We build production cells for lift-door factories, and several customers now weld their door panels by hand.
We need a robot workstation that takes elevator door panels from stacks, welds their stiffening and passes them on.

1. Volume: 12 workstations a year. We are machine builders with no permanent tooling for so few sets, and our lathe takes only short work.
2. The work: folded steel panels, 2,420 x 660 x 34 mm and 20 kg, lying face down. A channel at each end and a lengthwise stiffener are welded to the skin along all their seams.
3. Panels wait in two floor stacks of fifteen. Finished ones leave along the line, with their underside 850 to 1,100 mm above the floor, at 12 m/min or faster.
4. Both ends are TIG welded at the same time, at 150 A a torch. The return current must not pass through bearings or the frame. Our work leads are 35 to 50 mm2 with standard welding plugs.
5. Handling payload is 200 kg, on an ISO 9409-1-160-6-M10 face for our own gripper. It must reach both stacks and the welding place.
6. Welding payload is 10 kg, on an ISO 9409-1-40-4-M6 face.
7. Everything that stands on the floor, and the panels on the line, fit within 7.5 x 6.2 m. The arms' sweep and the fence come on top.
8. The hall crane lifts 1.5 t.
9. The line must stand level on a floor that is out by up to 15 mm.
10. When power fails, every arm stays where it is and keeps its position count. One person can then free a single joint with the drives off.
11. Supplies are three-phase 380 V and air at 6 bar. Drive cabinets, welding sources and fence are ours.
12. It works indoors, among welding spatter and dust.

**Design reasoning**

**1. What the panel asks for**

The panel is light but long. The seams set the reach of the welding arms, and the 200 kg payload sets the size of the handling arm. The load cases are:
- 200 kg at full stretch
- 10 kg at full stretch
- a panel pressed firmly enough to carry weld current

**2. Layout: a line between the arms**

Two roller conveyors stand end to end. The handling robot stands behind the first one with a stack on either side, and two welding robots stand in front. Two welding arms are needed because both ends are welded at once.

- *Welding robots on the floor or raised?* An upright torch puts the wrist about 1,160 mm up. From the floor the shoulder is at 415 mm, and the wrist reaches 150 + √(1,464² − 747²) = 1,409 mm. On a 1,020 mm pedestal it reaches 1,588 mm, so I raise them.
- *Reach the whole panel, or turn it?* On the left end channel's seam, an upright torch stops about 30 mm short of the panel's middle, and leaning it covers the rest of the near half. To reach the far edge upright, the pedestals would have to come 360 mm nearer. That would leave about 120 mm between floor plate and conveyor legs, where there are now 478. So the handling robot turns the panel end for end, and the far half becomes the near half.

**3. Three stops for one long stiffener**

With the panel in one place, the two torches leave 1,735 mm of the stiffener's near flange unreached. Tracks under the robots would solve that, but the rollers already move the panel. Pop-up stops therefore set it at −900, +130 and +835 mm from its resting place.

With the torch leaning 45 degrees, the farthest wrist position is hypot(835, 1,317) = 1,559 mm from axis 1, and the arm reaches about 1,576. That margin is thin.

**4. The side datum carries the weld current**

A return through the rollers would have to cross their bearings. Instead, an air cylinder draws the panel against two nickel-plated copper pins on insulators.
- Its rod side gives (32² − 12²) × π/4 × 0.6 = 415 N at 6 bar. I count on 300 N; the panel's friction takes about 60 N, which leaves 240 N on the pins.
- The pins stand 470 mm apart, and the panel covers both at every stop.
- At the outer stops one pin takes most of the force, so a 35 mm2 bond joins their sockets.

**5. Rollers and frame**

Thirteen 63.5 mm rollers per conveyor stand at 235 mm pitch. Elastic belts link most of them to one worm gearmotor per conveyor. At 75 rpm they give 75 × π × 0.0635 = 15 m/min.

The frames are 63.5 mm square S235 tube. Each roller axle is made 1 mm short and shimmed, because welded lugs stray.

**6. Pedestals sized by stiffness**

The welding robot's axis 2 peaks at 2.5 × 800 = 2,000 N m. On the 381 x 9.5 mm column this tilts the top by 0.00003 rad, or 0.05 mm at a torch 1.68 m away. A 200 x 8 mm column would give 0.4 mm. The top plate is faced after welding.

**7. Torque, axis by axis**

Every axis has a servo motor with a spring brake and a reducer with its own output bearings. Arm masses are estimates.

| Handling axis | Need, N m | Rated, N m | Motor x ratio, N m |
|---|---|---|---|
| 1 | load inertia 200 x 2.8² = 1,570 kg m² | 4,000 | 5,070 |
| 2 | about 4,500 after the balancer | 5,000 | 6,190 |
| 3 | about 3,800 | 4,500 | 5,630 |
| 4, 5 | 981, load 0.5 m off axis | 1,020; 1,050 | 1,277; 1,316 |
| 6 | 392, load 0.2 m off axis | 450 | 567 |

Axis 2 sees about 10,000 N m at full stretch. A bigger motor and reducer would add weight at the shoulder, so a gas balancer takes 24 kN x 0.228 m = 5,470 N m at 85 degrees. The remaining 500 N m lets the load's centre lie 250 mm ahead of the flange.

The iron lower arm has a 14 mm wall. Even with the whole shoulder moment at its slender part, the stress is 10,000,000 / 720,000 = 14 MPa.

| Welding axis | Need, N m | Rated, N m |
|---|---|---|
| 1 | acceleration only | 500 |
| 2 | about 650 | 800 |
| 3 | about 160 | 400 |
| 4, 5 | 20, load 0.2 m off axis | 22 |
| 6 | 9.8, load 0.1 m off axis | 10 |

Bearing ratings must be confirmed with the reducer supplier.

**8. Getting a cable past the wrist**

The harness rises through the hollow axis 1 reducer and follows the arm in clipped loops. The hard place is the lead of motor 6, which crosses axis 5. On the welding robot it must take 270 degrees. At one turn per metre, twisting would need 750 mm of length in a wrist 190 mm wide. So the lead is a flat ribbon wound like a clock spring between a drum and a cassette, where it bends and doesn't twist.

**9. Power failure**

The brake on the handling robot's axis 2 holds 1.3 × 28 × 221 = 8,040 N m. Each robot's base has six release buttons, fed with 24 V from the cabinets through a key switch, and a battery that keeps the encoder counts. For a power failure, a portable 24 V battery of 7 Ah comes with the workstation, though it isn't in the model yet. It is plugged into the base in place of the cabinet's lead, so the drives are surely off, and feeds only the buttons. Even a 60 N m brake draws only about 1.7 A, so it can be held open for 7 / 1.7 = 4 hours.

**10. Making twelve a year**

- Robot links: cast in printed sand, so there are no permanent patterns. The large links are ductile iron; the wrists, and the welding robots' upper arms, are aluminium A356. Seats are milled. Our mill doesn't reliably hold H7, so registers are gauged and recut on the machine.
- Frames and pedestals: sawn tube and laser-cut plate, welded and painted. The thick top plates are plasma cut.
- Shaped covers, drums and cassettes: printed PA12. Metal sleeves carry the clamping force of cover screws.
- Long shafts: sawn, milled at the ends and ground, since the lathe can't take them. Short pins, axles and flanges are turned.
- Bought: motors, reducers, bearings, balancer cylinder, gearmotors, air cylinders, belts, roller heads, torches, connectors and the portable release battery.

**11. Assembly and service**

1. Weld and paint pedestals and frames; fit the levelling feet.
2. Fit gearmotors, pusher, contact pins and stops, then the rollers with their belts.
3. Build each robot from its base up, and lay in the leads joint by joint before the covers. On axis 1 the turret goes on before its motor; on axes 2 and 3 reducer and motor go in before the links are joined.
4. Build the wrist aside; wind its ribbon with axis 5 at zero, then close the covers.
5. Fit service plate and balancer.
6. Anchor the pedestals and the handling robot, lift the welding robots onto their pedestals, and level the conveyors, which only stand on the floor.

In service, jack screws set the drive belts, and a worn contact pin is turned to a fresh side.

**12. Check against the brief**

- Twelve a year without permanent tooling: met, as section 10 shows.
- All seams: to be tested. It takes three stops and a turned panel, and the stiffener's middle has 17 mm of reach in hand. Whether the pedestals must come nearer has to be worked out first.
- Underside height: met, 965 mm against 850 to 1,100. Speed: met, 15 m/min against 12.
- Both ends at once: met at the middle stop, one half of each end at a time.
- Weld return: to be tested. The pins are insulated and the rollers have plastic heads, but a raised steel stop touches the panel. So the controller drops it once the panel is clamped, and lets the arcs start only when the stop's reed switch reports it down. The model's motion still shows it raised.
- Work leads: met; the sockets are to EN 60974-12, for 35 to 50 mm2 and 250 A.
- Payloads of 200 and 10 kg: to be tested. With the load 250 mm ahead of the flange, the handling robot's axis 2 needs all its rated 5,000 N m on estimated masses. Work these out before release, and choose a stronger balancer if they grow.
- Tool faces: met, six M10 on 160 mm and four M6 on 40 mm. Reach to stacks and welding place: met, at 1,964 and 2,116 mm from axis 1; a bare flange pointing down reaches 2,405 and 2,566 mm there.
- Floor space: not shown. Line, stacks and robots take 6.64 x 5.48 m of 7.5 x 6.2; the buyer must say whether the cabinets and welding sources fit in the rest.
- Crane: met by estimate; the heaviest robot is about 1,200 kg, against 1,500.
- Levelling: met, 19 mm down and 30 mm up against 15.
- Holding: missed when the balancer has lost its gas; met while it is charged, with 5,030 N m against 8,040. Without gas, arm and load pull with 10,000 + 500 = 10,500 N m against the brake's 8,040, and the arm would drop in a power failure. So before release the handling robot's axis 2 needs a motor brake of 60 N m instead of 36.4: 1.25 × 10,500 / 221 = 59.4, with a quarter added because the arm masses are estimates. Whether it fits the motor's housing has to be worked out with the supplier, and the model doesn't have it. The balancer's pressure needs regular checks, but they can't rule out a sudden leak.
- Position count: met; the battery in each base keeps it.
- Release in a power failure: met once the portable battery is added. A button lifts its brake with 24 V, which the cabinets can't give then. The freed joint can drop, so arm and load must be propped beforehand.
- Supplies: met; motors on three-phase 380 V, cylinders on 6 bar.
- Spatter and dust: to be tested. Reducers are sealed, and a membrane covers the buttons.

One more weak spot is the short datum. An error of 0.2 mm between the contact pins becomes 1 mm over the panel's length. Whether the seams allow that is still to be settled before release.

design.py (build123d, millimetres) builds the pieces and their assembly, and ends with product, the parts list, where each made piece names the folder of its shop programs. Its other words: bodies: what moves as one, the first standing still; joins: how the copies of a body hold; joints: a tree, each at 0 in the pose drawn; loops: pins that close a linkage; couples: gears, screws, belts and cables; cables: drawn only; order: each copy with the way it comes from, and how far; show: about six seconds of the product at work; stands: false if it is held, hung or bolted down; mounted: what a wall, door or bench holds; yearly: how many are made in a year; spec: the ratings, loads, sizes and flows of such a product; drives: what moves each axis; tools: tool points with their payload; tolerances: datums, sizes and fits that matter, by piece. Part 1 of 5:

FILE: design.py
"""Elevator door panel workstation: two roller conveyors, a heavy handling robot and two slim welding robots on pedestals."""

from collections import defaultdict
from functools import cache, partial
from math import acos, atan2, cos, degrees, hypot, pi, radians, sin, tan
from typing import NamedTuple

from build123d import *


# ---------------------------------------------------------------- Cell
# x runs along the line from the heavy robot's first axis, y across it from the line's middle.
HEAVY_AT, HEAVY_FACING = (0, 2015), -90
PEDESTALS = ((-2145, -1560, 0), (1210, -1560, 180))  # x, y, facing
SLIM_SETBACK = 25
HEAVY_POSE = (20, 0, -18, 0, 108, 0)
SLIM_POSES = ((14, -10, 13, 0, 0, 0), (12, -10, 8, 0, 0, 0))

PANEL_L, PANEL_W, PANEL_H, PANEL_T = 2420, 660, 34, 1.2
PANELS_X = (-570, 2165)
STACK_X, STACK_Y, STACK_COUNT = 1955, 2205, 15

PLATE_T = 19.05
FLOOR_PLATE, ANCHOR_PITCH, ANCHOR_HOLE = 1000, 880, 24
TOP_PLATE, PEDESTAL_H = 580, 1020
TOP_PLATE_T, TOP_PLATE_STOCK = 22, 25.4  # faced flat within 0.1 on the welded pedestal
COLUMN, COLUMN_WALL, COLUMN_L = 381, 9.525, PEDESTAL_H - PLATE_T - TOP_PLATE_T
RIB_T, RIB_FOOT, RIB_HEAD, RIB_PITCH = 12.7, 155, 85, 320

TUBE, TUBE_WALL, TUBE_R = 63.5, 3.175, 6
LEG_FOOT_Z, LOW_TIE_TOP, BED_TOP = 95, 225, 890
FOOT_PLATE_T, PAD_T, CAP_T, BRACKET_T = 19.05, 9.53, 3.04, 6.35
INNER_RAIL_X, INNER_RAIL_Y = (-2100, 960), 418.25
TABLE_X, TABLE_Y, TABLE_TOP = (-2060, 810), 230, 495

ROLLER_D, ROLLER_WALL, ROLLER_Z, ROLLER_PITCH, ROLLER_COUNT = 63.5, 1.6, 933, 235, 13
AXLE_D, CAP_LIP, HEAD_SPIGOT = 15.875, 4, 18
AXLE_SHIM = 1  # takes up what the welded lugs stray
HEAD_Y, GROOVES_Y, GROOVE_D, GROOVE_W, POLY_V_T = 325, (339, 354, 369), 46, 10, 3  # belt drive under the panels
BELT_STRETCH = 0.05  # tensions the elastic belts
GEARBOX, GEARBOX_FACE, TAKE_UP = 100, 38, 12  # its size, its face from its middle, and how far it slides each way to set the belts
SHELF_RISE, JACK_SCREWS, JACK_L = GEARBOX / 2 + TAKE_UP + 3, [(-32, 0), (32, 0)], 40  # from its shaft up to the shelf
GEARMOTOR_Z = BED_TOP - TUBE - BRACKET_T - SHELF_RISE
TIE_SHIFT, SHELF_SOCKET_X = ROLLER_PITCH / 4, 170  # a bed tie lies between a roller and a guide pin
SHELF_SPANS, SHELF_EDGE = (ROLLER_PITCH + TIE_SHIFT, ROLLER_PITCH - TIE_SHIFT), -55  # from the gearmotor's shaft to the two tubes that carry it
WEB_H, TONGUE_W = 45, 110  # of the gearmotor's bracket
SHELF_EARTH, GLANDS_X, GLAND_Y = (252, -25), (-34.5, -11.5, 11.5, 34.5), 44
VALVE_X, VALVE_SCREWS, VALVE_PORTS_X, VALVE_PORT_Z = -275, [(-32, 0), (32, 0)], (-15, 15), 26
STRIP_ROLLERS, LUG_FOOT, LUG_W = 7, 850, 36
PIN_D, PIN_Y, PIN_TOP, PIN_ELBOW_Z, PIN_BEND = 22.225, 400, 992, 855, 35
PUSHER_Y, PUSHER_STROKE, PUSHER_BODY_Y = -365, 140, (-190, 10)  # it stands turned round, and draws the panel toward the welding robots
WHEEL_D, WHEEL_PITCH, WHEEL_Y, PUSHER_Z, PUSHER_PLATE_T = 36, 100, -407, 878, 12.7
WHEEL_GAPS, CONTACT_GAPS = (3, 4, 5), (5, 7)  # on the near side, guide wheels and contact pins stand in for guide pins; the panel covers both contact pins at every station
INSULATOR_ROOM, BOND_BEND, BOND_RUN = 30, 40, (-300, 780)  # for a socket wrench; bend radius, y and z of the lead between the weld sockets
CONTACT_D, INSULATOR_H, LUG_T, WELD_SOCKET_Y, WELD_SOCKET_PITCH = 30, 40, 3, 160, 44  # the contact pins are the side datum and the weld return
STOP_D, STOP_STROKE, STOP_PAD_Z, STOP_SCREWS = 20, 30, BED_TOP - TUBE, [(x, y) for x in (-17, 17) for y in (-31, 31)]  # pop-up end stop
STOP_SENSOR, STOP_VALVE = (16, -70), (10, 150)  # from the stop's rod
CLAMP_SHIFT = PIN_Y - PANEL_W / 2 - CONTACT_D / 2  # from the line's middle onto the contact pins


class Station(NamedTuple):
    """A place at which the left panel is stopped, clamped and welded."""
    name: str
    travel: float  # from where the panel lies
    end: int  # that which meets the stop: -1 its tail, 1 its head
    tie: int  # the roller beside whose bed tie the stop stands


# A torch that leans 45 degrees reaches 835 along the stiffener's near flange, to either side of its robot: the outer stations share that flange between them
STATIONS = (Station("first stop", -900, 1, 7), Station("end stop", 130, -1, 2), Station("last stop", 835, -1, 5))
WELD_SHIFT = (STATIONS[1].travel, -CLAMP_SHIFT)  # from where the left panel lies to where both its end channels are welded
WELD_TRAVEL, RUN_OUT = round(hypot(*WELD_SHIFT), 2), 580  # the right panel runs out until it has cleared the last station


class Conveyor(NamedTuple):
    name: str
    legs_x: tuple
    legs_y: float
    rail_x: tuple
    rail_top: float
    first_roller: float
    roller_y: float  # half of a roller's face
    axle_y: float
    belted: range
    driven: tuple  # the rollers that have a belt from the gearmotor


LEFT = Conveyor("Left", (-2025, -625, 775), 550, (-2180, 920), 950, -2055, 400, INNER_RAIL_Y + TUBE / 2, range(1, 12), (6, 7))
RIGHT = Conveyor("Right", (1205, 2460, 3715), 500, (990, 3905), BED_TOP, 1040, 455, 500 - TUBE / 2 - BRACKET_T, range(0, 10), (5,))

# ---------------------------------------------------------------- Threads and fits
PITCH = {3: 0.5, 4: 0.7, 5: 0.8, 6: 1, 8: 1.25, 10: 1.5, 12: 1.75, 14: 1.5, 16: 2, 18: 1, 25: 1.5}
TAP_DRILL = {3: 2.5, 4: 3.3, 5: 4.2, 6: 5, 8: 6.8, 10: 8.5, 12: 10.2, 14: 12.5, 16: 14, 18: 17, 25: 23.5}
CLEARANCE = {3: 3.4, 4: 4.5, 5: 5.5, 6: 6.6, 8: 9, 10: 11, 12: 13.5, 16: 17.5}
HEAD = {3: 5.5, 4: 7, 5: 8.5, 6: 10, 8: 13, 10: 16, 12: 18, 16: 24}
NUTS, WASHER = {8: (15, 6.8), 16: (27.7, 14.8)}, (12, 6.4, 1.6)
SCREW_LENGTHS = (6, 8, 10, 12, 14, 16, 18, 20, 22, 25, 28, 30, *range(35, 165, 5))
ENGAGEMENT = 1.5  # the least length of a screw in its thread, in diameters; in aluminium, screws are tightened only to the torque of grade 8.8
SLIP, PRESS, RUN, PIN_PRESS, RING_PRESS = 0.04, 0.03, 0.1, 0.05, 0.015  # on the diameter
K5, GRIND = 0.006, 0.2  # the middle of a k5 bearing seat; what a seat is left over size for grinding
STOCK, THROUGH = 3, 4  # machining stock on castings; how far a cutter passes a wall
CLAMP_HOLE = 8  # holes that hold a large casting on the machine table
LEAD_IN, SPOT_FACE = 0.6, 2  # the chamfer at a milled bore's mouth; the cast skin that is cut away under screw heads
EDGE_BREAK, CAST_BREAK = 0.5, STOCK + 1  # on cut edges that a hand meets; cast round a milled face, so that 1 of it is left
G6, F7, DOWEL_PRESS = 0.015, 0.02, 0.012  # a journal on which a bearing floats; a hole or slot in which a dowel slides; an m6 dowel in its H7 hole
DOWELS = {4: 3, 5: 4, 6: 5, 10: 6, 12: 8, 16: 12}  # the dowel that clocks a circle of screws of each size
CORD, CORD_GROOVE = 2, (2.7, 1.5)  # O-rings in a face: a quarter squeezed
WELL_GAP, WELL_LAND = 1.5, 16  # the turret's bored neck round the pinion of axis 1: its gap and its length
GREASE_PLUG, ZERO_HOLE = 8, (4, 6)  # two gauge pins in the zero holes of a joint line up when its axis is at zero


# ---------------------------------------------------------------- Drives
class Motor(NamedTuple):
    frame: int
    length: float
    flange: float
    pilot: float
    circle: float
    screw: int
    shaft: float
    shaft_l: float
    key: int
    centre: int  # the thread in the shaft's end
    kw: float  # lasting, at 3000 rpm; the short runs at an axis's top speed draw on the peak
    torque: float  # lasting, at low speed
    kg: float
    rpm: int = 6000  # at most


M180 = Motor(180, 270, 18, 114.3, 200, 12, 35, 65, 10, 12, 4.5, 28, 23, 4500)
M130 = Motor(130, 270, 12, 110, 145, 8, 22, 50, 6, 8, 1.5, 7.2, 10, 4500)
M110 = Motor(110, 215, 12, 95, 130, 8, 19, 45, 6, 6, 2, 7, 7.5)
M80 = Motor(80, 165, 8, 70, 90, 6, 16, 35, 5, 5, 1, 3.2, 3.6)
M60 = Motor(60, 118, 7, 50, 70, 5, 14, 30, 5, 5, 0.4, 1.3, 1.7)
M40 = Motor(40, 95, 5, 30, 46, 4, 8, 25, 3, 3, 0.1, 0.32, 0.6)


class Bolts(NamedTuple):
    circle: float
    m: int
    count: int

    @property
    def points(self):
        return ring(self.circle, self.count, 180 / self.count)


class Reducer(NamedTuple):
    """Along z from the back of the case's flange: spigot, flange, body, then the output hub's face at length."""
    kind: str
    ratio: int
    d: float
    pilot: float
    hub: float
    spigot: float
    flange: float
    body: float
    length: float
    case: Bolts
    out: Bolts
    through: bool  # the output's screws come through it from the input side
    input_d: float
    kg: float
    hollow: float = 0
    offset: float = 0  # of the input pinion, where a centre gear leaves the middle free


class Drive(NamedTuple):
    range: tuple
    speed: float
    rated: float
    motor: Motor
    gear: Reducer
    wall: float = 0  # from the motor's flange to the reducer


# No axis is rated above 0.82 x its motor's torque x its ratio
CYCLOIDAL, HOLLOW_CYCLOIDAL, STRAIN_WAVE = "cycloidal reducer", "hollow cycloidal reducer with centre gear and sealed centre tube", "strain wave reducer"
SIZE_160 = (160, 118, 104, 5, 20, 45, 65, Bolts(143, 8, 8), Bolts(76, 10, 8), False, 30, 6.5)
HEAVY_AXES = (
    Drive((-170, 170), 100, 4000, M180, Reducer(HOLLOW_CYCLOIDAL, 181, 510, 440, 410, 12, 45, 70, 115, Bolts(475, 16, 16), Bolts(350, 16, 12), True, 56, 130, 110, 143), 100),
    Drive((-65, 85), 90, 5000, M180, Reducer(CYCLOIDAL, 221, 385, 325, 300, 10, 45, 85, 125, Bolts(355, 16, 16), Bolts(240, 16, 12), False, 56, 57), 75),
    Drive((-180, 70), 90, 4500, M180, Reducer(CYCLOIDAL, 201, 320, 270, 245, 9, 35, 72, 110, Bolts(296, 12, 16), Bolts(190, 16, 10), False, 56, 40), 55),
    Drive((-300, 300), 170, 1020, M110, Reducer(CYCLOIDAL, 57, 250, 205, 185, 8, 25, 55, 85, Bolts(228, 10, 12), Bolts(140, 12, 8), True, 42, 20)),
    Drive((-120, 120), 120, 1050, M110, Reducer(CYCLOIDAL, 141, 190, 155, 135, 6, 23, 60, 80, Bolts(172, 8, 12), Bolts(104, 12, 10), True, 32, 12)),
    Drive((-360, 360), 190, 450, M110, Reducer(CYCLOIDAL, 81, *SIZE_160), 22))
SLIM_AXES = (
    Drive((-170, 170), 195, 500, M130, Reducer(HOLLOW_CYCLOIDAL, 91, 300, 256, 240, 8, 25, 42, 75, Bolts(279, 10, 12), Bolts(200, 12, 9), True, 32, 24, 60, 95), 90),
    Drive((-90, 150), 175, 800, M110, Reducer(CYCLOIDAL, 141, 222, 182, 164, 7, 24, 52, 85, Bolts(202, 10, 12), Bolts(120, 12, 8), False, 32, 14), 50),
    Drive((-180, 85), 180, 400, M80, Reducer(CYCLOIDAL, 153, *SIZE_160), 34),
    Drive((-180, 180), 360, 22, M60, Reducer(STRAIN_WAVE + " size 25, hollow", 50, 135, 108, 96, 4, 12, 32, 50, Bolts(122, 5, 8), Bolts(72, 6, 6), True, 38, 2.1, 24)),
    Drive((-135, 135), 360, 22, M60, Reducer(STRAIN_WAVE + " size 20", 80, 90, 70, 62, 3, 8, 27, 38, Bolts(81, 4, 8), Bolts(46, 5, 6), True, 18, 0.9)),
    Drive((-360, 360), 550, 10, M40, Reducer(STRAIN_WAVE + " size 17", 50, 78, 58, 50, 3, 8, 24, 36, Bolts(68, 4, 8), Bolts(34, 4, 4), True, 14, 0.6), 12))


class Stops(NamedTuple):
    """Lugs on the lower arm, and blocks with buffers that they meet two degrees past the range. Angles run from up toward forward."""
    lugs: tuple
    radii: tuple
    y: tuple
    width: float
    buffer: float
    rib: float  # the angle to which a rib runs on behind each block


class Coil(NamedTuple):
    """The lead of motor 6 crosses axis 5 as a flat ribbon, wound on edge like a clock spring, so that it bends and doesn't twist.

    It lies under the harness cover, between a drum that turns with the tilt housing and a cassette on the fork. Levels count from the cheek's face
    """
    lead: float  # its diameter where it is rolled up in its sleeve
    level: float  # at which it comes out of the drum's stem
    ribbon: tuple  # width, thickness
    floor: float
    drum: float
    cassette: float  # inside
    wall: float
    flat: float  # from the axis to the flat by which the drum's stem is driven
    relief: float  # the diameter to which the lug that drives it is cut back from the bearing
    tie: float  # the width of the cable ties


class Wrist(NamedTuple):
    """Its motors, belt, bearing and axle lie under the covers."""
    back: float  # from the wrist's centre to the forearm's flange
    neck: float
    spigot: float
    bolts: Bolts
    gap: float  # half of the room between the cheeks
    crotch: float
    height: float  # half of the body between them
    sides: tuple  # the faces under the covers
    covers: tuple  # their depths
    side: tuple  # circles round which the cheeks' outline runs
    cover_screws: tuple
    cover_m: int
    motor_x: float
    plate: tuple  # length, width, thickness, screw
    belt: tuple  # pitch, width, teeth on the motor and on the reducer, y of its middle
    barrel: float  # the tilt housing's diameter
    tail: float
    half: float
    mount: float  # x of the last reducer
    bearing: tuple
    axle: tuple  # flange, its thickness, seat, bore
    axle_bolts: Bolts
    coil: Coil


class Robot(NamedTuple):
    name: str
    axes: tuple
    shoulder: tuple  # axis 2 from the middle of the foot: forward, up
    arm: float
    rise: float  # axis 4 above axis 3
    forearm: float
    hand: float
    deck: float  # where the reducers are mounted: z of the first, y of the second and third, x of the fourth
    shoulder_y: float
    elbow_y: float
    nose: float
    motor_angle: float  # of the first motor on the turret
    back: float  # x of the base's and of the housing's rear face
    rear: float
    panel_z: float
    stop_pin: tuple  # radius, diameter, that of its buffer sleeve, lowest z, z of the ear
    stops: tuple
    cups: tuple  # at shoulder and elbow: hub wall, cup diameter, y of the cover
    cup_m: int
    wrist: Wrist
    payload: float


HEAVY = Robot(
    "Heavy", HEAVY_AXES, (320, 780), 1125, 200, 1142.5, 200, 185, 10, -100, 215, 102, -545, -290, 125, (288, 36, 48, 200, 258),
    (Stops((-20, 25), (212, 262), (-112, -62), 50, 50, 48), Stops((125, 125), (172, 216), (-205, -158), 36, 40, 55)),
    ((40, 280, -305), (36, 230, -335)), 6,
    Wrist(492.5, 222, 150, Bolts(198, 10, 8), 103, 210, 108, (-135, 168), (34, 52), ((0, 0, 122), (-330, 0, 104)),
          ((78, 78), (78, -78), (-160, 98), (-160, -98), (-405, 48), (-405, -48)), 6, -288, (176, 124, 9.53, 8), (8, 20, 24, 32, 197),
          170, 160, 98, 105, (40, 68, 15), (96, 10, 50, 26), Bolts(76, 8, 4), Coil(10, 25, (20, 3), 7.5, 108, 194, 3, 9, 58, 4.8)), 200)
SLIM = Robot(
    "Slim", SLIM_AXES, (150, 415), 690, 115, 765, 100, 120, 5, -72, 272, 190, -337, -88, 84, (174, 22, 30, 128, 180),
    (Stops((-30, -30), (122, 152), (-76, -42), 24, 30, 45), Stops((132, 132), (90, 116), (-132, -106), 22, 25, 48)),
    ((24, 148, -190), (20, 102, -205)), 4,
    Wrist(215, 118, 76, Bolts(104, 6, 6), 45, 100, 45, (-60, 70), (24, 35), ((0, 0, 57), (-160, 0, 47)),
          ((-66, 44), (-66, -44), (-199, 0)), 4, -142.5, (92, 66, 6.35, 5), (5, 10, 20, 20, 91),
          84, 70, 43, 48, (15, 24, 5), (46, 4, 20, 12), Bolts(35, 4, 4), Coil(6, 16.5, (14, 2), 4, 52, 98, 2, 4, 21, 2.5)), 10)

HEAVY_RING, HEAVY_FEET, HEAVY_BOX = 355, (300, 300), (-320, 310, 25, 225)  # box: front, half width, bottom, top
RING_WALL, RING_SOLE = 18, (28, 18)  # the ring widens to a sole (width, height), through which the feet feed it as it freezes
HEAVY_ANCHORS = [(sx * (HEAVY_FEET[0] + k), sy * (HEAVY_FEET[1] - k)) for sx in (1, -1) for sy in (1, -1) for k in (22, -22)]  # for M24
LID_SCREWS = [(x, k * y) for x, y in ((-532, 270), (-333, 190)) for k in (-1, 0, 1)]
SLIM_RING, SLIM_FOOT_H, SLIM_FEET = 205, 30, ((255, 0), (-105, 205), (-105, -205))
SLIM_DOWELS, BASE_DOWEL = [(0.9 * x, 0.9 * y) for x, y in SLIM_FEET[1:]], 10
HEAVY_VENTS, SLIM_VENTS = [(0, 305), (0, -305), (305, 0)], [(x, y) for x in (-124, 124) for y in (-124, 124)]
SERVICE_PLATE, SERVICE_SCREWS = (250, 130, 4.76), [(x, y) for x in (-115, 115) for y in (-55, 55)]
SOCKET_AT, SOCKET_PITCH, BATTERY_AT, BATTERY_PITCH = (-38, -22), 116, (68, -22), 56
BOARD, BOARD_AT, BUTTON_PITCH, STANDOFF = (180, 48, 1.6), (0, 23), 16, 14
BOARD_HOLES = [(side * x, y) for side in (-1, 1) for x, y in ((85, -19), (85, 19), (32, 19))]
PLUG_Y, SUPPLY_PLUG_X, READY_PLUG_X, BATTERY_PLUG_X, ENCODER_PLUG_X = -15, -71, -57, 61, 52
BUTTON_Y, BUTTON_COVER, BUTTON_COVER_PITCH, MEMBRANE_T = 12, (118, 24), 104, 0.5

TRUNNION, BALANCER_Y, CRANK, BALANCER_D = (-260, 690), -147, 240, 320
BALANCER_X, BALANCER_PIN, PIN_BOLTS, PIN_WALL = (-215, 130), (40, 98, 84, 12), Bolts(64, 8, 4), 52  # pin: diameter, length, flange, its thickness
EYE_BEARING, EYE_GAP = (62, 22, 28, 53), 27  # GE 40: outside, the widths of its rings, its ball; from the lug to its middle
BALANCER_SLOPE = degrees(atan2(HEAVY.shoulder[1] - TRUNNION[1], HEAVY.shoulder[0] - TRUNNION[0]))
BALANCER_LENGTH = hypot(HEAVY.shoulder[0] - TRUNNION[0], HEAVY.shoulder[1] - TRUNNION[1]) - CRANK
BALANCER_STROKE, CYLINDER_BOLTS, DOME_BOLTS = 290, Bolts(136, 12, 6), Bolts(296, 6, 6)

MODULE, TEETH, GEAR_W, GEAR_X = 2.5, (64, 58, 20), 24, -254  # axis 4: wheel, idler, pinion
TRAIN_ANGLE = -2 * 360 / TEETH[0]
IDLER_PHASE, PINION_PHASE = 180 / TEETH[1] - TRAIN_ANGLE, -TRAIN_ANGLE
GEAR_FLOOR, GEAR_MOTOR_X, BACKLASH, IDLER_SHANK = -244, -226, 0.15, 16
SHAFT_D, SHAFT_END, SHAFT_BAR, SHAFT_BORE, SHAFT_KEY, SHAFT_GRIP = 25, 20, 28.575, 19.05, (6, 6, 25), 34
SHAFT_TIP_GAP, SHAFT_WAY, SLIM_REAR_WALL = 2, 32, 14  # from a shaft's tip to the floor of the reducer's input; the hollow shaft's bore through that wall
DRIVE_SHAFT_D, DRIVE_SHAFT_BAR, SHAFT_LEADS, SHAFT_LEAD_ANGLE = 28, 28.575, (0.5, 1.5), 30  # its chamfers behind and in front
SHAFT_BEARING, IDLER_BEARING, TUBE_BEARING = (20, 47, 14), (20, 47, 14), (25, 37, 7)  # seats for 6204, 6204 and 6805
RETAINER, RETAINER_BOLTS, SPACER_T = (72, 41), Bolts(60, 4, 4), 2  # hold the outer and the inner ring of the drive shaft's bearing
SLIM_RETAINER, SLIM_RETAINER_BOLTS = (48, 34, 1.21), Bolts(60, 4, 2)  # outside, bore, thickness: holds the outer ring of the hollow shaft's bearing
SLIM_SPACER_D = 28  # bears on its inner ring alone
IDLER_GROOVE, CIRCLIP_T = (49.5, 1.85), 1.75  # diameter and width, for a circlip DIN 472 in a bore of 47
MOTOR_4_BOSS, MOTOR_4_THREAD = (16, 14, 6), 15  # width, reach and height of the bosses that close the motor's screw holes to the oil
SHAFT_SEAL, OIL_PLUG = (40, 7), 14  # a lip seal to DIN 3760 behind the bearing, and taper plugs
CABLE_TUBE, CABLE_TUBE_WALL, COLLAR_L = 15.875, 1.2, 13  # keeps the wrist's leads off the fast hollow shaft
TUBE_BUSH, CLAMP_HUB = (16, 20, 12), (48, 12)  # steadies that tube in the shaft's rear end; the slit hub of the shaft's pulley
SLIM_4_MOTOR_Z, SLIM_4_PLATE, SLIM_4_BELT = 182, (92, 66, 6.35, 5), (5, 10, 20, 28, -109)
SLIM_REAR_SCREWS = ((-55, 73), (63, 73), (-57, 208), (65, 208))
ELBOW_COVER_SCREWS = ((-56, -54), (56, -54))
MOTOR_ROOM = (2.5, 4)  # from a motor inside a casting to the cored walls beside and behind it, which stray by 1.5
WRIST_RECESS, HOSE_INLET, HOSE_HOLE = 3, (-265, -78, 124), 36
COIL_TIES, COIL_TURNS, COIL_GATE, COIL_EARS = (80, 125), 3, 135, (150, 215)  # angles of the ties on drum and cassette, whole turns between them at mid-range, angles of the way out and of the screws
LEAD_BEND, LEAD_PLAY, TIE_T, TIE_HEAD = 3, 0.6, 1, 4  # a lead at rest bends on so many diameters; its room in a channel; a cable tie's strap and head
DRUM_PLAY, DRUM_GAP, BAY_FLOOR = 0.3, 0.6, 1.2  # round the cable drum's stem and its body; between its lead and the axle's screws
STEM_TIP, LUG_RELIEF = 1.5, 1  # how far that stem passes the lug in the tilt housing; from the lug to the bearing
COVER_GRIP, COVER_RECESS, PULLEY_SCREW = 8, (-220, -142, -28, 28, 5), 4
HARNESS_D, CLIP_T = {HEAVY: 24, SLIM: 14}, 2  # along the lower arm; the band of its clips
GLAND, GLAND_L, GLAND_AT = 25, 24, (232, -62, 32)  # grips a slim robot's harness where it enters the arm housing
HUB_CAP = 50
REEL_D, REEL_TAB, REEL_ANGLE, REEL_SCREW = 64, 55, 200, (150, 290)  # draws the wrist's hose back
TORCH_L, TORCH_NECK, TORCH_FLANGE, TORCH_D, TORCH_SHANK = 95, 42, 8, 27, 16


# ================================================================ Sketches and features
ADD, CUT = Mode.ADD, Mode.SUBTRACT


def polar(r, angle):
    return r * cos(radians(angle)), r * sin(radians(angle))


def ring(d, count, start=0):
    return [polar(d / 2, start + 360 * k / count) for k in range(count)]


def corners(w, h, x=0, y=0):
    return [(x - w / 2, y - h / 2), (x + w / 2, y - h / 2), (x + w / 2, y + h / 2), (x - w / 2, y + h / 2)]


def on_x(x=0, y=0, z=0):
    """A plane that looks along +x; its own x and y are y and z."""
    return Plane((x, y, z), (0, 1, 0), (1, 0, 0))


def on_y(x=0, y=0, z=0):
    """A plane that looks along -y; its own x and y are x and z."""
    return Plane((x, y, z), (1, 0, 0), (0, -1, 0))


def on_z(x=0, y=0, z=0, angle=0):
    return Plane((x, y, z), (*polar(1, angle), 0), (0, 0, 1))


def flip(at):
    return Plane(at.origin, at.x_dir, -at.z_dir)


def shift(at, x=0, y=0, z=0, angle=0):
    return Plane(at.location * Pos(x, y, z) * Rot(0, 0, angle))


def outline(points, r=0):
    """A face through corners (x, y), or (x, y, radius) where a corner has a radius of its own."""
    spots, bends, edges = [Vector(*p[:2]) for p in points], [], []
    for k, b in enumerate(spots):
        radius = points[k][2] if len(points[k]) > 2 else r
        u, v = (spots[k - 1] - b).normalized(), (spots[(k + 1) % len(spots)] - b).normalized()
        half = acos(max(-1, min(1, u.dot(v)))) / 2
        bends.append((b + u * (radius / tan(half)), b + (u + v).normalized() * (radius / sin(half) - radius), b + v * (radius / tan(half))) if radius else (b,))
    for bend, following in zip(bends, bends[1:] + bends[:1]):
        if len(bend) == 3:
            edges.append(Edge.make_three_point_arc(*bend))
        if (following[0] - bend[-1]).length > 1e-6:
            edges.append(Edge.make_line(bend[-1], following[0]))
    return Face(Wire(edges))


def hull(circles, grow=0):
    """The face that a band round these circles (x, y, radius), in anticlockwise order, encloses."""
    pairs = list(zip(circles, (*circles[1:], circles[0])))
    normals = [degrees(atan2(b[1] - a[1], b[0] - a[0]) - acos((a[2] - b[2]) / hypot(b[0] - a[0], b[1] - a[1]))) for a, b in pairs]
    edges = []
    for (a, b), here, following in zip(pairs, normals, normals[1:] + normals[:1]):
        on_a, on_b = (lambda angle, c=c: Vector(*c[:2]) + Vector(*polar(c[2] + grow, angle)) for c in (a, b))
        edges += [Edge.make_line(on_a(here), on_b(here)), Edge.make_three_point_arc(on_b(here), on_b(here + (following - here) % 360 / 2), on_b(following))]
    return Face(Wire(edges))


def disc(d, x=0, y=0):
    return Face(Wire.make_circle(d / 2, on_z(x, y)))


def rect(x0, x1, y0, y1, r=0):
    return outline([(x0, y0), (x1, y0), (x1, y1), (x0, y1)], r)


def square(w, r=0):
    return rect(-w / 2, w / 2, -w / 2, w / 2, r)


def octagon(w, diagonal, right=None):
    """A square whose corners are cut to the given size across them; right: a flatter side."""
    a = w / 2
    b = diagonal / 2 * 2 ** 0.5 - a
    side = [(right, -(a + b - right)), (right, a + b - right)] if right else [(a, -b), (a, b)]
    return outline([*side, (b, a), (-b, a), (-a, b), (-a, -b), (-b, -a), (b, -a)])


def prism(at, faces, z0, z1, mode=ADD):
    faces = faces if isinstance(faces, list) else [faces]
    extrude([face.moved(at.offset(z0).location) for face in faces], z1 - z0, at.z_dir, mode=mode)


def across(faces, y0, y1, mode=ADD):
    """Extrudes a sketch in x and z along y."""
    prism(on_y(), faces, -y1, -y0, mode)


def barrel(at, d, z0, z1, mode=ADD):
    prism(at, disc(d), z0, z1, mode)


def spun(at, points, mode=ADD):
    """Revolves the outline of (radius, z) about the plane's normal."""
    revolve(outline(points).moved(at.location * Plane.XZ.location), Axis(at.origin, at.z_dir), mode=mode)


def drum(at, d, z0, z1, r, mode=ADD):
    spun(at, [(0, z0), (d / 2, z0, r), (d / 2, z1, r), (0, z1)], mode)


def inset(section, wall):
    x0, x1, y0, y1, r = section
    return rect(x0 + wall, x1 - wall, y0 + wall, y1 - wall, max(r - wall, 2))


def lofted(at, rows, wall=0, ruled=False, mode=ADD):
    """Lofts rows of (z, x0, x1, y0, y1, corner radius), each made smaller by the wall."""
    loft([inset(section, wall).moved(at.offset(z).location) for z, *section in rows], ruled=ruled, mode=mode)


def faceted(rows, wall=0):
    """Lofts such rows with a flat facet that touches each rounded corner."""
    def section(x0, x1, y0, y1, r):
        x0, x1, y0, y1, c = x0 + wall, x1 - wall, y0 + wall, y1 - wall, (r - wall) * (1 - tan(radians(22.5)))
        return outline([(x0 + c, y0), (x1 - c, y0), (x1, y0 + c), (x1, y1 - c), (x1 - c, y1), (x0 + c, y1), (x0, y1 - c), (x0, y0 + c)])

    loft([section(*sizes).moved(Pos(0, 0, z)) for z, *sizes in rows])


def contour(steps, inside=False, edge=0.5, angle=45):
    """The (radius, z) line along turned steps (diameter, z0, z1), with its outer corners chamfered."""
    way, points = -1 if inside else 1, []
    for k, (d, z0, z1) in enumerate(steps):
        for z, other, inward in ((z0, k - 1, 1), (z1, k + 1, -1)):
            proud = not 0 <= other < len(steps) or way * (d - steps[other][0]) > 2 * edge
            points += [(d / 2 - way * edge, z), (d / 2, z + inward * edge / tan(radians(angle)))][::inward] if proud and d else [(d / 2, z)]
    return points


def turned(outside, bore=None):
    bore = bore or [(0, outside[0][1], outside[-1][2])]
    spun(Plane.XY, contour(outside) + contour(bore, True)[::-1])


class Seat(NamedTuple):
    """A milled face with the bores in it: steps of (diameter, level), cleared to a height above it. The plane looks at the cutter."""
    at: Plane
    steps: tuple
    clear: float = 2 * STOCK
    spigot: tuple = ()  # diameter and height of a register that stands on the face
    lead_in: bool = True

    def solids(self, stock=0):
        cuts = [Solid.make_cylinder(d / 2 - stock, self.clear - z - stock, self.at.offset(z + stock)) for d, z in self.steps]
        if self.spigot:
            cuts[0] = cuts[0].cut(Solid.make_cylinder(self.spigot[0] / 2 + stock, self.spigot[1] + stock, self.at))
        if not stock:
            cuts += [Solid.make_cone(d / 2 - LEAD_IN, d / 2 + LEAD_IN, 2 * LEAD_IN, self.at.offset(z - 2 * LEAD_IN)) for d, z in self.mouths]
        return cuts

    @property
    def mouths(self):
        """Diameter and level at which each bore begins."""
        return [(d, top) for (d, z), top in zip(self.steps, (0, *(z for _, z in self.steps))) if z < 0 and self.lead_in]


class BackFace(NamedTuple):
    """The back of a flange, at a depth below the plane, which a disc cutter faces from its rim inward."""
    at: Plane
    rim: float
    inner: float
    depth: float

    def solids(self, stock=0):
        face = disc(self.rim + 2) - disc(self.inner)
        return [] if stock else [Solid.extrude(face.face().moved(self.at.offset(-self.depth).location), self.at.z_dir * -2 * SPOT_FACE)]


class Flat(NamedTuple):
    """A face that is milled right across."""
    at: Plane
    x: tuple
    y: tuple

    def solids(self, stock=0):
        return [Solid.extrude(rect(*self.x, *self.y).moved(self.at.offset(stock).location), self.at.z_dir * 2 * STOCK)]


class Slot(NamedTuple):
    """Takes a dowel that only clocks: it runs along the plane's x, toward the pilot or the dowel that centres."""
    at: Plane
    d: float
    reach: float = 1

    @property
    def depth(self):
        return self.d + 1.5

    def solids(self, stock=0):
        ends = [(x, 0, (self.d + F7) / 2) for x in (-self.reach, self.reach)]
        return [] if stock else [Solid.extrude(hull(ends).moved(self.at.location), self.at.z_dir * -self.depth)]


class Holes(NamedTuple):
    """Drilled, "tapped" or "reamed" holes, or "spot" faces; depth is that of the thread or of the full diameter."""
    at: Plane
    points: list
    d: float
    depth: float
    how: str = "drilled"

    @property
    def drill(self):
        return TAP_DRILL[self.d] if self.how == "tapped" else self.d - (0.2 if self.d <= 13 else 0.5) * (self.how == "reamed")

    @property
    def drill_depth(self):
        return self.depth + (2.5 * PITCH[self.d] if self.how == "tapped" else 0)

    def solids(self):
        r, core = self.d / 2, self.drill / 2
        steps = dict.fromkeys([(r, -self.depth), (core, -self.depth), (core, -self.drill_depth)])
        shape = outline([(0, 0), (r, 0), *steps, (0, -self.drill_depth - 0.6 * core * (self.how != "spot"))])
        hole = Solid.revolve(shape.moved(Plane.XZ.location), 360, Axis((0, 0, 0), (0, 0, 1)))
        return [hole.moved(self.at.location * Pos(x, y)) for x, y in self.points]


def tapped(at, points, m, depth=None):
    return Holes(at, points, m, depth or 2 * m + 1, "tapped")


def passing(at, points, m, depth):
    return Holes(at, points, CLEARANCE[m], depth + 1)


def spot_faces(at, points, m):
    """Seats for screw heads on the plane, cut through the cast skin above it."""
    return Holes(at.offset(SPOT_FACE), points, HEAD[m] + 4, SPOT_FACE, "spot")


def dowel_hole(at, d, tight=True):
    return Holes(at, [(0, 0)], d if tight else d + F7, d + 1.5, "reamed")


def zero_hole(at, radius, z=0):
    """Into a round face about the plane's normal, from the side of its x."""
    return Holes(Plane(at.from_local_coords((radius, 0, z)), at.y_dir, at.x_dir), [(0, 0)], *ZERO_HOLE, "reamed")


def machine(features):
    for feature in features:
        add(feature.solids(), mode=CUT)


def machined(blank, features):
    with BuildPart() as piece:
        add(blank)
        machine(features)
    return piece.part


def plate(shape, thickness, cutouts=(), holes=()):
    """A laser-cut plate on z = 0, with the holes that are drilled afterwards."""
    with BuildPart() as piece:
        prism(Plane.XY, shape, 0, thickness)
        if cutouts:
            prism(Plane.XY, list(cutouts), 0, thickness, CUT)
        machine(holes)
    return piece.part


def edges_broken(blank, both_sides=False):
    """A plate with a chamfer round its upper face, or round both."""
    with BuildPart() as piece:
        add(blank)
        under, *_, upper = piece.faces().filter_by(Plane.XY).sort_by(Axis.Z)
        chamfer([edge for face in [upper] + [under] * both_sides for edge in face.outer_wire().edges()], EDGE_BREAK)
    return piece.part


def screw_holes(points, m):
    return [disc(CLEARANCE[m], *p) for p in points]


def keyed_bore(at, d, key, z0, z1):
    spun(at, [(0, z0), (d / 2 + 0.5, z0), (d / 2, z0 + 0.5), (d / 2, z1), (0, z1)], CUT)
    if key:
        prism(at, rect(0, key_top(round(d), key) + 0.2, -key / 2, key / 2), z0, z1, CUT)


def key_top(d, key):
    return d / 2 + 0.4 * key


# ================================================================ Bought parts
def make_screw(m, length):
    with BuildPart() as screw:
        spun(Plane.XY, [(0, -length), (0.4 * m, -length), (m / 2, 0.1 * m - length), (m / 2, 0), (HEAD[m] / 2, 0), (HEAD[m] / 2, 0.9 * m), (HEAD[m] / 2 - 0.1 * m, m), (0, m)])
        prism(Plane.XY, outline(ring(0.9 * m, 6)), 0.45 * m, m, CUT)
    return screw.part


def make_set_screw(m, length):
    with BuildPart() as screw:
        spun(Plane.XY, [(0, -length), (0.3 * m, -length), (m / 2, 0.2 * m - length), (m / 2, 0), (0, 0)])
        prism(Plane.XY, outline(ring(0.58 * m, 6)), -0.5 * m, 0, CUT)
    return screw.part


def set_screw_hole(outside, bore, m, z=0):
    """Across a hub, a quarter turn from its keyway."""
    return tapped(on_y(0, -outside / 2, z), [(0, 0)], m, (outside - bore) / 2 + 3 * PITCH[m])


def make_limiter(m):
    """A flanged sleeve that takes a screw's clamping force past a plastic cover."""
    with BuildPart() as sleeve:
        barrel(Plane.XY, limiter_d(m), 0, COVER_GRIP)
        barrel(Plane.XY, HEAD[m] + 1.5, COVER_GRIP, COVER_GRIP + 1)
        barrel(Plane.XY, 1.25 * m, 0, COVER_GRIP + 1, CUT)
    return sleeve.part


def limiter_d(m):
    return 1.25 * m + 1.5


def make_hose_grommet():
    with BuildPart() as grommet:
        spun(Plane.XY, [(15.2, -14), (HOSE_HOLE / 2 - 1, -14), (HOSE_HOLE / 2 + 0.2, -11), (HOSE_HOLE / 2 + 0.2, 0), (26, 0), (26, 8, 3), (18, 14), (15.2, 14)])
    return grommet.part


def make_gland():
    """Its stub lines the wall, and its cap nut squeezes a rubber insert onto the harness."""
    with BuildPart() as gland:
        spun(Plane.XY, [(0, -10), (GLAND / 2, -10), (GLAND / 2, 0), (14, 0), (14, GLAND_L, 5), (0, GLAND_L)])
        for z in (0, 10):
            prism(Plane.XY, outline(ring(34.6, 6)), z, z + 6)
        barrel(Plane.XY, HARNESS_D[SLIM], -10, GLAND_L, CUT)
    return gland.part


def make_hub_cap():
    """Its slit skirt snaps behind the cover with a barb of 0.5."""
    r, back = HUB_CAP / 2, -CAP_T - 0.1
    with BuildPart() as cap:
        spun(Plane.XY, [(0, 1), (r - 1.3, 1), (r - 1.3, -6), (r - 0.5, -6), (r + 0.5, back - 0.5), (r + 0.5, back), (r - 0.15, back), (r - 0.15, 0), (r + 3, 0), (r + 3, 1), (r - 4, 3), (0, 3)])
        for angle in (0, 60, 120):
            prism(on_z(angle=angle), rect(-r - 1, r + 1, -2, 2), -6, 0, CUT)
    return cap.part


def make_reel():
    """Its tab lies on z = 0, round its screw; its drum stands along x."""
    with BuildPart() as reel:
        prism(Plane.XY, hull(((0, 0, 10), (REEL_TAB, 0, 20))), 0, 3)
        barrel(on_z(REEL_TAB), 30, 3, 12)
        drum(on_z(REEL_TAB), REEL_D, 12, 46, 5)
        barrel(Plane.XY, CLEARANCE[8], 0, 3, CUT)
    return reel.part


def o_ring_d(pilot):
    return round(pilot) + 3


def make_o_ring(pilot):
    with BuildPart() as seal:
        Torus((o_ring_d(pilot) + CORD) / 2, CORD / 2)
    return seal.part


def o_ring_groove(at, pilot):
    r, (width, depth) = (o_ring_d(pilot) + CORD) / 2, CORD_GROOVE
    spun(at, corners(width, depth, r, depth / 2), CUT)


def make_dowel(d):
    with BuildPart() as dowel:
        spun(Plane.XY, [(0, 0), *contour([(d + DOWEL_PRESS, 0, 2 * d)], edge=0.1 * d), (0, 2 * d)])
    return dowel.part


def make_circlip():
    """As it sits in its groove."""
    d = IDLER_GROOVE[0]
    eyes = [polar(d / 2 - 3.4, angle) for angle in (-20, 20)]
    with BuildPart() as circlip:
        barrel(Plane.XY, d, 0, CIRCLIP_T)
        barrel(on_z(1.1), d - 6.6, 0, CIRCLIP_T, CUT)
        prism(Plane.XY, [disc(6, *p) for p in eyes], 0, CIRCLIP_T)
        prism(Plane.XY, [rect(0, d, -5, 5), *(disc(2.5, *p) for p in eyes)], 0, CIRCLIP_T, CUT)
    return circlip.part


def make_eye_ring(outer):
    """A ring of the spherical plain bearing, about z = 0."""
    d, width, ball_width, ball = EYE_BEARING
    with BuildPart() as eye:
        if outer:
            turned([(d, -width / 2, width / 2)])
            Sphere((ball + SLIP) / 2, mode=CUT)
        else:
            turned([(d, -ball_width / 2, ball_width / 2)], [(BALANCER_PIN[0], -ball_width / 2, ball_width / 2)])
            Sphere(ball / 2, mode=Mode.INTERSECT)
    return eye.part


def clip_loop(r):
    """x and z of the harness in its clip."""
    return HARNESS_D[r] / 2 + 12, HARNESS_D[r] / 2 + CLIP_T


def make_harness_clip(r):
    """Its tab lies on z = 0, and its loop runs round y."""
    x, z = clip_loop(r)
    with BuildPart() as clip:
        prism(Plane.XY, rect(-8, x, -10, 10), 0, CLIP_T)
        across(disc(2 * z, x, z), -10, 10)
        across(disc(2 * (z - CLIP_T), x, z), -10, 10, CUT)
        barrel(Plane.XY, CLEARANCE[6], 0, CLIP_T, CUT)
    return clip.part


def tie_loop(r, grow=0):
    """What a cable tie encloses: the ribbon behind x = 0, and the wall in front of it."""
    c = r.wrist.coil
    width, t = c.ribbon
    return rect(-t - grow, c.wall + grow, -width / 2 - grow, width / 2 + grow, grow)


def tie_head(r, grow=0):
    c = r.wrist.coil
    return rect(c.wall, c.wall + TIE_HEAD + grow, -c.tie / 2 - TIE_T - grow, c.tie / 2 + TIE_T + grow)


def make_cable_tie(r):
    """Drawn tight, with its tail cut off."""
    c = r.wrist.coil
    with BuildPart() as tie:
        across(tie_loop(r, TIE_T), -c.tie / 2, c.tie / 2)
        across(tie_loop(r), -c.tie / 2, c.tie / 2, CUT)
        prism(on_z(z=c.ribbon[0] / 2), tie_head(r), -TIE_HEAD, 0)
    return tie.part


def make_shaft_seal():
    """Its lip looks toward the oil at z = 0; it is drawn as fitted."""
    r, rim, width = DRIVE_SHAFT_D / 2, (SHAFT_SEAL[0] + PIN_PRESS) / 2, SHAFT_SEAL[1]
    with BuildPart() as seal:
        spun(Plane.XY, [(rim, 0), (rim, width), (r + 1.5, width), (r, 2.5), (r, 1.5), (r + 2, 0.5), (r + 3.5, width - 2), (rim - 1.8, width - 2), (rim - 1.8, 0)])
    return seal.part


def make_lock_nut(m):
    across_corners, height = NUTS[m]
    return plate(outline(ring(across_corners, 6)), height, [disc(m)])


def make_sleeve(outside, bore, length):
    with BuildPart() as sleeve:
        barrel(Plane.XY, outside, 0, length)
        barrel(Plane.XY, bore, 0, length, CUT)
    return sleeve.part


def make_bearing_ring(size, outer):
    bore, d, width = size
    parting = bore + 0.32 * (d - bore)
    return make_sleeve(d, parting + RUN, width) if outer else make_sleeve(parting, bore, width)


def motor_lengths(m):
    """Where the stack, the brake and the encoder end behind the flange."""
    return -0.58 * m.length, -0.78 * m.length, -0.92 * m.length


def motor_socket(m):
    return m.frame / 2, 0, -0.89 * m.length


def motor_flange(m, grow=0):
    return octagon(m.frame + 2 * grow, m.circle + HEAD[m.screw] + 3 + 2 * grow)

def make_stator(m):
    """Flange, wound frame and end cover of a servo motor whose shaft points along z."""
    stack, brake, encoder = motor_lengths(m)
    across = m.circle - HEAD[m.screw] - 2
    with BuildPart() as stator:
        prism(Plane.XY, motor_flange(m), -m.flange, 0)
        turned([(m.pilot - SLIP, -1, 3)])
        prism(Plane.XY, octagon(m.frame - 1, across), brake, -m.flange)
        if m is M180:  # channels along its corners
            prism(Plane.XY, [rect(across / 2 - 4, across, y - 6, y + 6).moved(Rot(0, 0, a)) for a in (45, 135, 225, 315) for y in (-18, 18)], brake + 12, -m.flange - 12, CUT)
        prism(Plane.XY, octagon(0.92 * m.frame, 0.94 * across, 0.38 * m.frame), brake - 3, brake)
        prism(Plane.XY, octagon(m.frame - 1, across, 0.4 * m.frame), -m.length, brake - 3)
        spun(on_z(z=-m.length), [(0.36 * m.frame, 0), (m.frame, 0), (m.frame, 0.2 * m.frame)], CUT)  # the end cover's crown
        barrel(on_x(0, 0, motor_socket(m)[2]), 0.24 * m.frame, 0, m.frame / 2)
        prism(Plane.XY, screw_holes(ring(m.circle, 4, 45), m.screw), -m.flange, 0, CUT)
        spun(Plane.XY, [(0, 3), (m.shaft / 2 + RUN / 2, 3), (m.shaft / 2 + RUN / 2, -m.flange), (0.3 * m.frame + 0.4, -m.flange), (0.3 * m.frame + 0.4, stack + 4),
                        (m.shaft / 2 + RUN / 2, stack + 4), (m.shaft / 2 + RUN / 2, stack), (0.36 * m.frame, stack), (0.36 * m.frame, brake + 2),
                        (0.28 * m.frame, brake + 2), (0.28 * m.frame, encoder), (0, encoder)], CUT)
        if m.frame >= M80.frame:
            o_ring_groove(flip(Plane.XY), m.pilot)
    return stator.part


def plug_sizes(m):
    """Width, height and length of the low angled plug of a motor that lies inside a casting."""
    return 0.24 * m.frame, 0.1 * m.frame + 6, 0.3 * m.frame + 8


def plug_outlet(m):
    (x, _, z), (width, height, length) = motor_socket(m), plug_sizes(m)
    return x + height / 2, 0, z - width / 2 + length


def plug_way(m):
    """The room in which that plug slides in with its motor."""
    width, height, _ = plug_sizes(m)
    return rect(0, m.frame / 2 + height + 3.5, -width / 2 - 3, width / 2 + 3, 3)


def make_motor_plug(m):
    """It is latched on before the motor goes in; its lead leaves toward the flange."""
    (x, _, z), (width, height, length) = plug_outlet(m), plug_sizes(m)
    with BuildPart() as plug:
        prism(Plane.XY, rect(x - height / 2, x + height / 2, -width / 2, width / 2, 2), z - length, z)
    return plug.part


def shaft_end_hole(m):
    return tapped(on_z(z=m.shaft_l), [(0, 0)], m.centre)


def make_rotor(m):
    stack, _, encoder = motor_lengths(m)
    with BuildPart() as rotor:
        turned([(m.shaft, encoder + 2, stack + 4.2), (0.6 * m.frame, stack + 4.2, -m.flange - 0.2), (m.shaft, -m.flange - 0.2, m.shaft_l)])
        prism(Plane.XY, rect(0, key_top(m.shaft, m.key), -m.key / 2, m.key / 2), 0.35 * m.shaft_l, m.shaft_l - 2)
        machine([shaft_end_hole(m)])
    return rotor.part


def make_brake(m):
    stack, brake, _ = motor_lengths(m)
    return make_sleeve(0.72 * m.frame, m.shaft + 0.4, stack - brake - 2)


def make_encoder(m):
    _, brake, encoder = motor_lengths(m)
    return make_sleeve(0.56 * m.frame, m.shaft + 0.4, brake - encoder - 4)


def spigot_for(bore):
    """A register has the mean play of H7/h6."""
    return round(bore - 0.02 - bore / 12000, 2)


def race(g):
    """Radius and ends of the output's bearing collar in the case."""
    return (g.hub + g.pilot) / 4, 0.15 * g.body, 0.8 * g.body


def case_ports(g):
    """The grease ports in a reducer's case, between its screws; axes 2 and 3 have theirs in the castings, and strain wave gears are greased for life."""
    if g.kind == HOLLOW_CYCLOIDAL:
        angles = (90,)
    else:
        angles = (90, 270) * any(g is axis.gear for axis in HEAVY_AXES[3:])
    if g is HEAVY_AXES[4].gear:
        return [tapped(flip(on_z(*polar(g.case.circle / 2, a))), [(0, 0)], GREASE_PLUG, 11) for a in angles]
    return [tapped(seen(Rot(0, 0, a), on_x(g.d / 2, 0, g.flange / 2)), [(0, 0)], GREASE_PLUG, 11) for a in angles]


def dowel_plane(at, g):
    """On the output's face, between two of its screws."""
    return shift(shift(at, angle=3 * 360 / g.out.count if g.offset else 0), g.out.circle / 2, 0, g.length)


def make_reducer_case(g):
    r, z0, z1 = race(g)
    pilot, inner = spigot_for(g.pilot), (g.hub + RUN) / 2
    with BuildPart() as case:
        spun(Plane.XY, contour([(pilot, -g.spigot, 0), (g.d, 0, g.flange), (pilot, g.flange, g.body)])
             + [(inner, g.body), (inner, z1 + RUN), (r + RUN, z1 + RUN), (r + RUN, z0 - RUN), (inner, z0 - RUN), (inner, -g.spigot)])
        prism(Plane.XY, screw_holes(g.case.points, g.case.m), 0, g.flange, CUT)
        machine(case_ports(g))
        if not g.through:
            o_ring_groove(Plane.XY, g.pilot)
    return case.part


def head_seat(g):
    """Where the heads of screws through the output bear."""
    reach = g.length + 1.5 * g.out.m
    return reach - max(length for length in SCREW_LENGTHS if reach - length >= g.out.m + 2 - g.spigot)


def output_threads(g):
    return tapped(on_z(z=g.length), g.out.points, g.out.m)


def input_collar(g, play=0):
    """The bearing that locates the input of the heavy robot's fourth reducer."""
    return g.input_d + 8 + play, 0.4 * g.length - play, 0.6 * g.length + play


def well_d(g):
    """The way by which the pinion and the grease of axis 1 pass from the turret into the reducer; an O-ring seals the joint round it."""
    return g.input_d + 2 * WELL_GAP


def make_reducer_output(g):
    r, z0, z1 = race(g)
    back, hub = 1 - g.spigot, spigot_for(g.hub)
    with BuildPart() as output:
        spun(Plane.XY, [(0, back), (hub / 2, back), (hub / 2, z0), (r, z0), (r, z1), (hub / 2, z1), (hub / 2, g.length - 1), (hub / 2 - 1, g.length), (0, g.length)])
        if g.offset:
            barrel(on_z(g.offset), g.input_d + RUN, 0.5 * g.length, g.length, CUT)
            o_ring_groove(flip(on_z(g.offset, 0, g.length)), well_d(g))
        else:
            barrel(Plane.XY, g.input_d + RUN, back, 0.7 * g.length + RUN, CUT)
        if g is HEAVY_AXES[3].gear:
            barrel(Plane.XY, *input_collar(g, RUN), CUT)
        if g.hollow:
            barrel(Plane.XY, g.hollow, back, g.length, CUT)
        if g.through:
            prism(Plane.XY, screw_holes(g.out.points, g.out.m), back, g.length, CUT)
            prism(Plane.XY, [disc(HEAD[g.out.m] + 1.5, *p) for p in g.out.points], back, head_seat(g), CUT)
        else:
            machine([output_threads(g)])
        machine([Slot(dowel_plane(Plane.XY, g), DOWELS[g.out.m])])
    return output.part


def input_gear_levels(axis):
    """From the motor's flange to the seat of the input gear's draw screw, and to its end."""
    end = axis.wall + (0.5 * axis.gear.length - RUN if axis.gear.offset else 0.7 * axis.gear.length)
    return end - axis.motor.centre - 1, end


def make_input_gear(axis):
    """The reducer's input, keyed on the motor's shaft and drawn against its end; z = 0 is the motor's flange."""
    m, (seat, end) = axis.motor, input_gear_levels(axis)
    with BuildPart() as gear:
        turned([(axis.gear.input_d, 0.2 * m.shaft_l, end)])
        keyed_bore(Plane.XY, m.shaft + SLIP / 2, m.key, 0.2 * m.shaft_l, m.shaft_l)
        barrel(Plane.XY, CLEARANCE[m.centre], m.shaft_l, seat, CUT)
        barrel(Plane.XY, HEAD[m.centre] + 1.5, seat, end, CUT)
    return gear.part


def make_input_coupling(g):
    """The input of the fourth reducer, bored for its shaft."""
    with BuildPart() as coupling:
        turned([(g.input_d, -g.spigot - 12, 0.7 * g.length)])
        if not g.hollow:
            barrel(Plane.XY, *input_collar(g))
        keyed_bore(Plane.XY, *((SHAFT_D - PRESS, 0) if g.hollow else (SHAFT_END, SHAFT_KEY[0])), -g.spigot - 12, SHAFT_GRIP - g.spigot - 12)
        if g.hollow:
            barrel(Plane.XY, SHAFT_D - 5, 0, g.length, CUT)
    return coupling.part


def make_input_shaft(r):
    """The input of the fifth reducer, with a keyed end for its pulley."""
    g, m, (_, width, _, _, y) = r.axes[4].gear, r.axes[4].motor, r.wrist.belt
    end = r.wrist.half - WRIST_RECESS + g.length - y - width / 2 - 2
    with BuildPart() as shaft:
        turned([(m.shaft, end, end + width + 4), (g.input_d, end + width + 4, 0.7 * g.length)])
        prism(Plane.XY, rect(0, key_top(m.shaft, m.key), -m.key / 2, m.key / 2), end + 2, end + width + 2)
    return shaft.part


def pitch_d(belt, k):
    return belt[0] * belt[2 + k] / pi


def pulley_rim(d, width):
    """A flanged pulley about z = 0, drawn smooth at its pitch line like its belt."""
    spun(Plane.XY, [(0, -width / 2 - 2), (d / 2 + 2.5, -width / 2 - 2), (d / 2 + 2.5, -width / 2 - 0.5), (d / 2, -width / 2 - 0.5),
                    (d / 2, width / 2 + 0.5), (d / 2 + 2.5, width / 2 + 0.5), (d / 2 + 2.5, width / 2 + 2), (0, width / 2 + 2)])


def make_pulley(d, width, bore, key):
    with BuildPart() as pulley:
        pulley_rim(d, width)
        keyed_bore(Plane.XY, bore, key, -width / 2 - 2, width)
        machine([set_screw_hole(d, bore, PULLEY_SCREW)])
    return pulley.part


CLAMP_SEAT = flip(on_y(18, 5, -SLIM_4_BELT[1] / 2 - 8.8))
CLAMP_THREAD = tapped(CLAMP_SEAT.offset(-6), [(0, 0)], PULLEY_SCREW, 18)


def make_clamping_pulley():
    """Its hub is slit along and half across, and a screw draws it shut on the hollow shaft."""
    width, (d, length) = SLIM_4_BELT[1], CLAMP_HUB
    face = -width / 2 - 2
    with BuildPart() as pulley:
        pulley_rim(pitch_d(SLIM_4_BELT, 1), width)
        barrel(Plane.XY, d, face - length, face)
        keyed_bore(Plane.XY, SHAFT_D + K5, 0, face - length, width)
        prism(Plane.XY, rect(0, d, -1, 1), face - length, face, CUT)
        prism(Plane.XY, rect(0, d, -d, d), face - 1.5, face, CUT)
        barrel(CLAMP_SEAT, HEAD[PULLEY_SCREW] + 1, 0, d, CUT)
        barrel(CLAMP_SEAT, CLEARANCE[PULLEY_SCREW], -5, 0, CUT)
        machine([CLAMP_THREAD])
    return pulley.part


def make_belt(d0, d1, centres, width, thickness):
    wheels = ((0, 0, d0 / 2), (centres, 0, d1 / 2))
    with BuildPart() as belt:
        prism(Plane.XY, hull(wheels, thickness), -width / 2, width / 2)
        prism(Plane.XY, hull(wheels), -width / 2, width / 2, CUT)
    return belt.part


def buffer_sizes(d):
    """Height and stud of a buffer."""
    return 0.3 * d, 8 if d > 30 else 5


def make_buffer(d):
    height, m = buffer_sizes(d)
    with BuildPart() as buffer:
        spun(Plane.XY, [(0, -1.5 * m), (m / 2, -1.5 * m), (m / 2, 0), (d / 2, 0), (d / 2, height, 2), (0, height)])
    return buffer.part


def make_key():
    width, height, length = SHAFT_KEY
    return plate(hull(((-(length - width) / 2, 0, width / 2), ((length - width) / 2, 0, width / 2))), height)


def make_trunnion_bush():
    """ISO 2795, with its flange below z = 0."""
    d = BALANCER_PIN[0]
    with BuildPart() as bush:
        turned([(d + 12, -3, 0), (d + 6 + PIN_PRESS, 0, 37)], [(d + SLIP, -3, 37)])
    return bush.part


def make_gas_cylinder():
    """Along x from the trunnions."""
    front = BALANCER_X[1] - 20
    with BuildPart() as cylinder:
        spun(on_x(), [(0, -262), (82, -262, 12), (82, front), (55 - SLIP / 2, front), (55 - SLIP / 2, front + 24), (54, front + 25), (25 + RUN / 2, front + 25),
                      (25 + RUN / 2, BALANCER_STROKE - 215), (50 + RUN / 2, BALANCER_STROKE - 215), (50 + RUN / 2, -247), (0, -247)])
        machine([tapped(on_x(front), CYLINDER_BOLTS.points, CYLINDER_BOLTS.m)])
    return cylinder.part


def make_gas_rod():
    with BuildPart() as rod:
        spun(on_x(), [(0, -245), (50, -245), (50, -215), (25, -215), (25, BALANCER_LENGTH - 60), (11, BALANCER_LENGTH - 40), (0, BALANCER_LENGTH - 40)])
        drum(on_y(BALANCER_LENGTH), 96, -14, 14, 3)
        barrel(on_y(BALANCER_LENGTH), EYE_BEARING[0] - RING_PRESS, -EYE_BEARING[1] / 2, 14, CUT)
        barrel(on_y(BALANCER_LENGTH), EYE_BEARING[0] - 5, -14, 14, CUT)
    return rod.part


def pair(pitch, x=0, y=0):
    return [(x - pitch / 2, y), (x + pitch / 2, y)]


def make_socket():
    with BuildPart() as socket:
        prism(Plane.XY, rect(-64, 64, -22, 22, 5), 0, 5)
        prism(Plane.XY, rect(-50, 50, -19, 19, 4), 5, 28)
        prism(Plane.XY, rect(-46, 46, -15, 15, 2), 14, 28, CUT)
        prism(Plane.XY, rect(-42, 42, -16, 16, 2), -16, 0)
        prism(Plane.XY, screw_holes(pair(SOCKET_PITCH), 4), 0, 5, CUT)
    return socket.part


def make_boxed_socket():
    """Its glands look along y."""
    with BuildPart() as socket:
        prism(Plane.XY, rect(-64, 64, -22, 22, 5), 0, 5)
        prism(Plane.XY, rect(-50, 50, -22, 22, 4), 5, 45)
        prism(Plane.XY, rect(-50, 50, -19, 19, 4), 45, 63)
        prism(Plane.XY, rect(-46, 46, -15, 15, 2), 49, 63, CUT)
        across([outline(ring(21.9, 6)).moved(Pos(x, 25)) for x in GLANDS_X], 22, 28)
        across([disc(18, x, 25) for x in GLANDS_X], 28, GLAND_Y)
        prism(Plane.XY, screw_holes(pair(SOCKET_PITCH), 4), 0, 5, CUT)
    return socket.part


def socket_window(x, y):
    return rect(x - 43, x + 43, y - 17, y + 17, 2)


def make_valve():
    """Its two outlets look along y; the works' air line plugs in behind."""
    with BuildPart() as valve:
        prism(Plane.XY, rect(-40, 40, -20, 20, 3), 0, 12)
        prism(Plane.XY, rect(-24, 24, -16, 16, 2), 12, 40)
        prism(Plane.XY, [rect(x - 10, x + 10, -14, 14, 3) for x in (-13, 13)], 40, 62)
        across([disc(12, x, VALVE_PORT_Z) for x in VALVE_PORTS_X], 16, 28)
        across(disc(14, 0, VALVE_PORT_Z), -28, -16)
        prism(Plane.XY, screw_holes(VALVE_SCREWS, 5), 0, 12, CUT)
    return valve.part


def make_battery():
    with BuildPart() as battery:
        prism(Plane.XY, rect(-34, 34, -16, 16, 4), 0, 3.5)
        prism(Plane.XY, rect(-22, 22, -16, 16, 4), 3.5, 20)
        prism(Plane.XY, screw_holes(pair(BATTERY_PITCH), 4), 0, 3.5, CUT)
    return battery.part


def make_levelling_foot():
    with BuildPart() as foot:
        spun(Plane.XY, [(0, 0), (55, 0, 3), (55, 22, 6), (18, 32), (14, 42), (8, 42), (8, 124), (7, 125), (0, 125)])
    return foot.part


def make_roller_head(length, grooved):
    """The turning part of a bearing head: z = 0 is the tube's end. The crush ribs that grip the tube's raw bore are left off its spigot."""
    r, spigot = ROLLER_D / 2, ROLLER_D / 2 - ROLLER_WALL + PIN_PRESS / 2
    grooves = [p for y in GROOVES_Y for a, b in [(y - HEAD_Y - GROOVE_W / 2, y - HEAD_Y + GROOVE_W / 2)] for p in ((r, a), (GROOVE_D / 2, a), (GROOVE_D / 2, b), (r, b))]
    with BuildPart() as head:
        spun(Plane.XY, [(10, -HEAD_SPIGOT), (spigot - 1, -HEAD_SPIGOT), (spigot, 2 - HEAD_SPIGOT), (spigot, 0), (r, 0), *(grooves if grooved else []),
                        (r, length, 1.5), (12 + RUN / 2, length), (12 + RUN / 2, length - 14), (10, length - 14)])
    return head.part


def make_roller_hub(d, length):
    """Its inner ring and plastic spacer: z = 0 is the roller's end. The ribs by which it grips the axle are left out of its bore."""
    with BuildPart() as hub:
        spun(Plane.XY, [(0, RUN - 14), (12, RUN - 14), (12, 0.5), (d / 2, 0.5), (d / 2, length, 1), (0, length)])
        spun(Plane.XY, [(0, RUN - 14), *contour([(AXLE_D - PIN_PRESS, RUN - 14, length)], True, 1), (0, length)], CUT)
    return hub.part


GEARMOTOR_Y, GEARMOTOR_BOLTS = 290, Bolts(75, 6, 4)
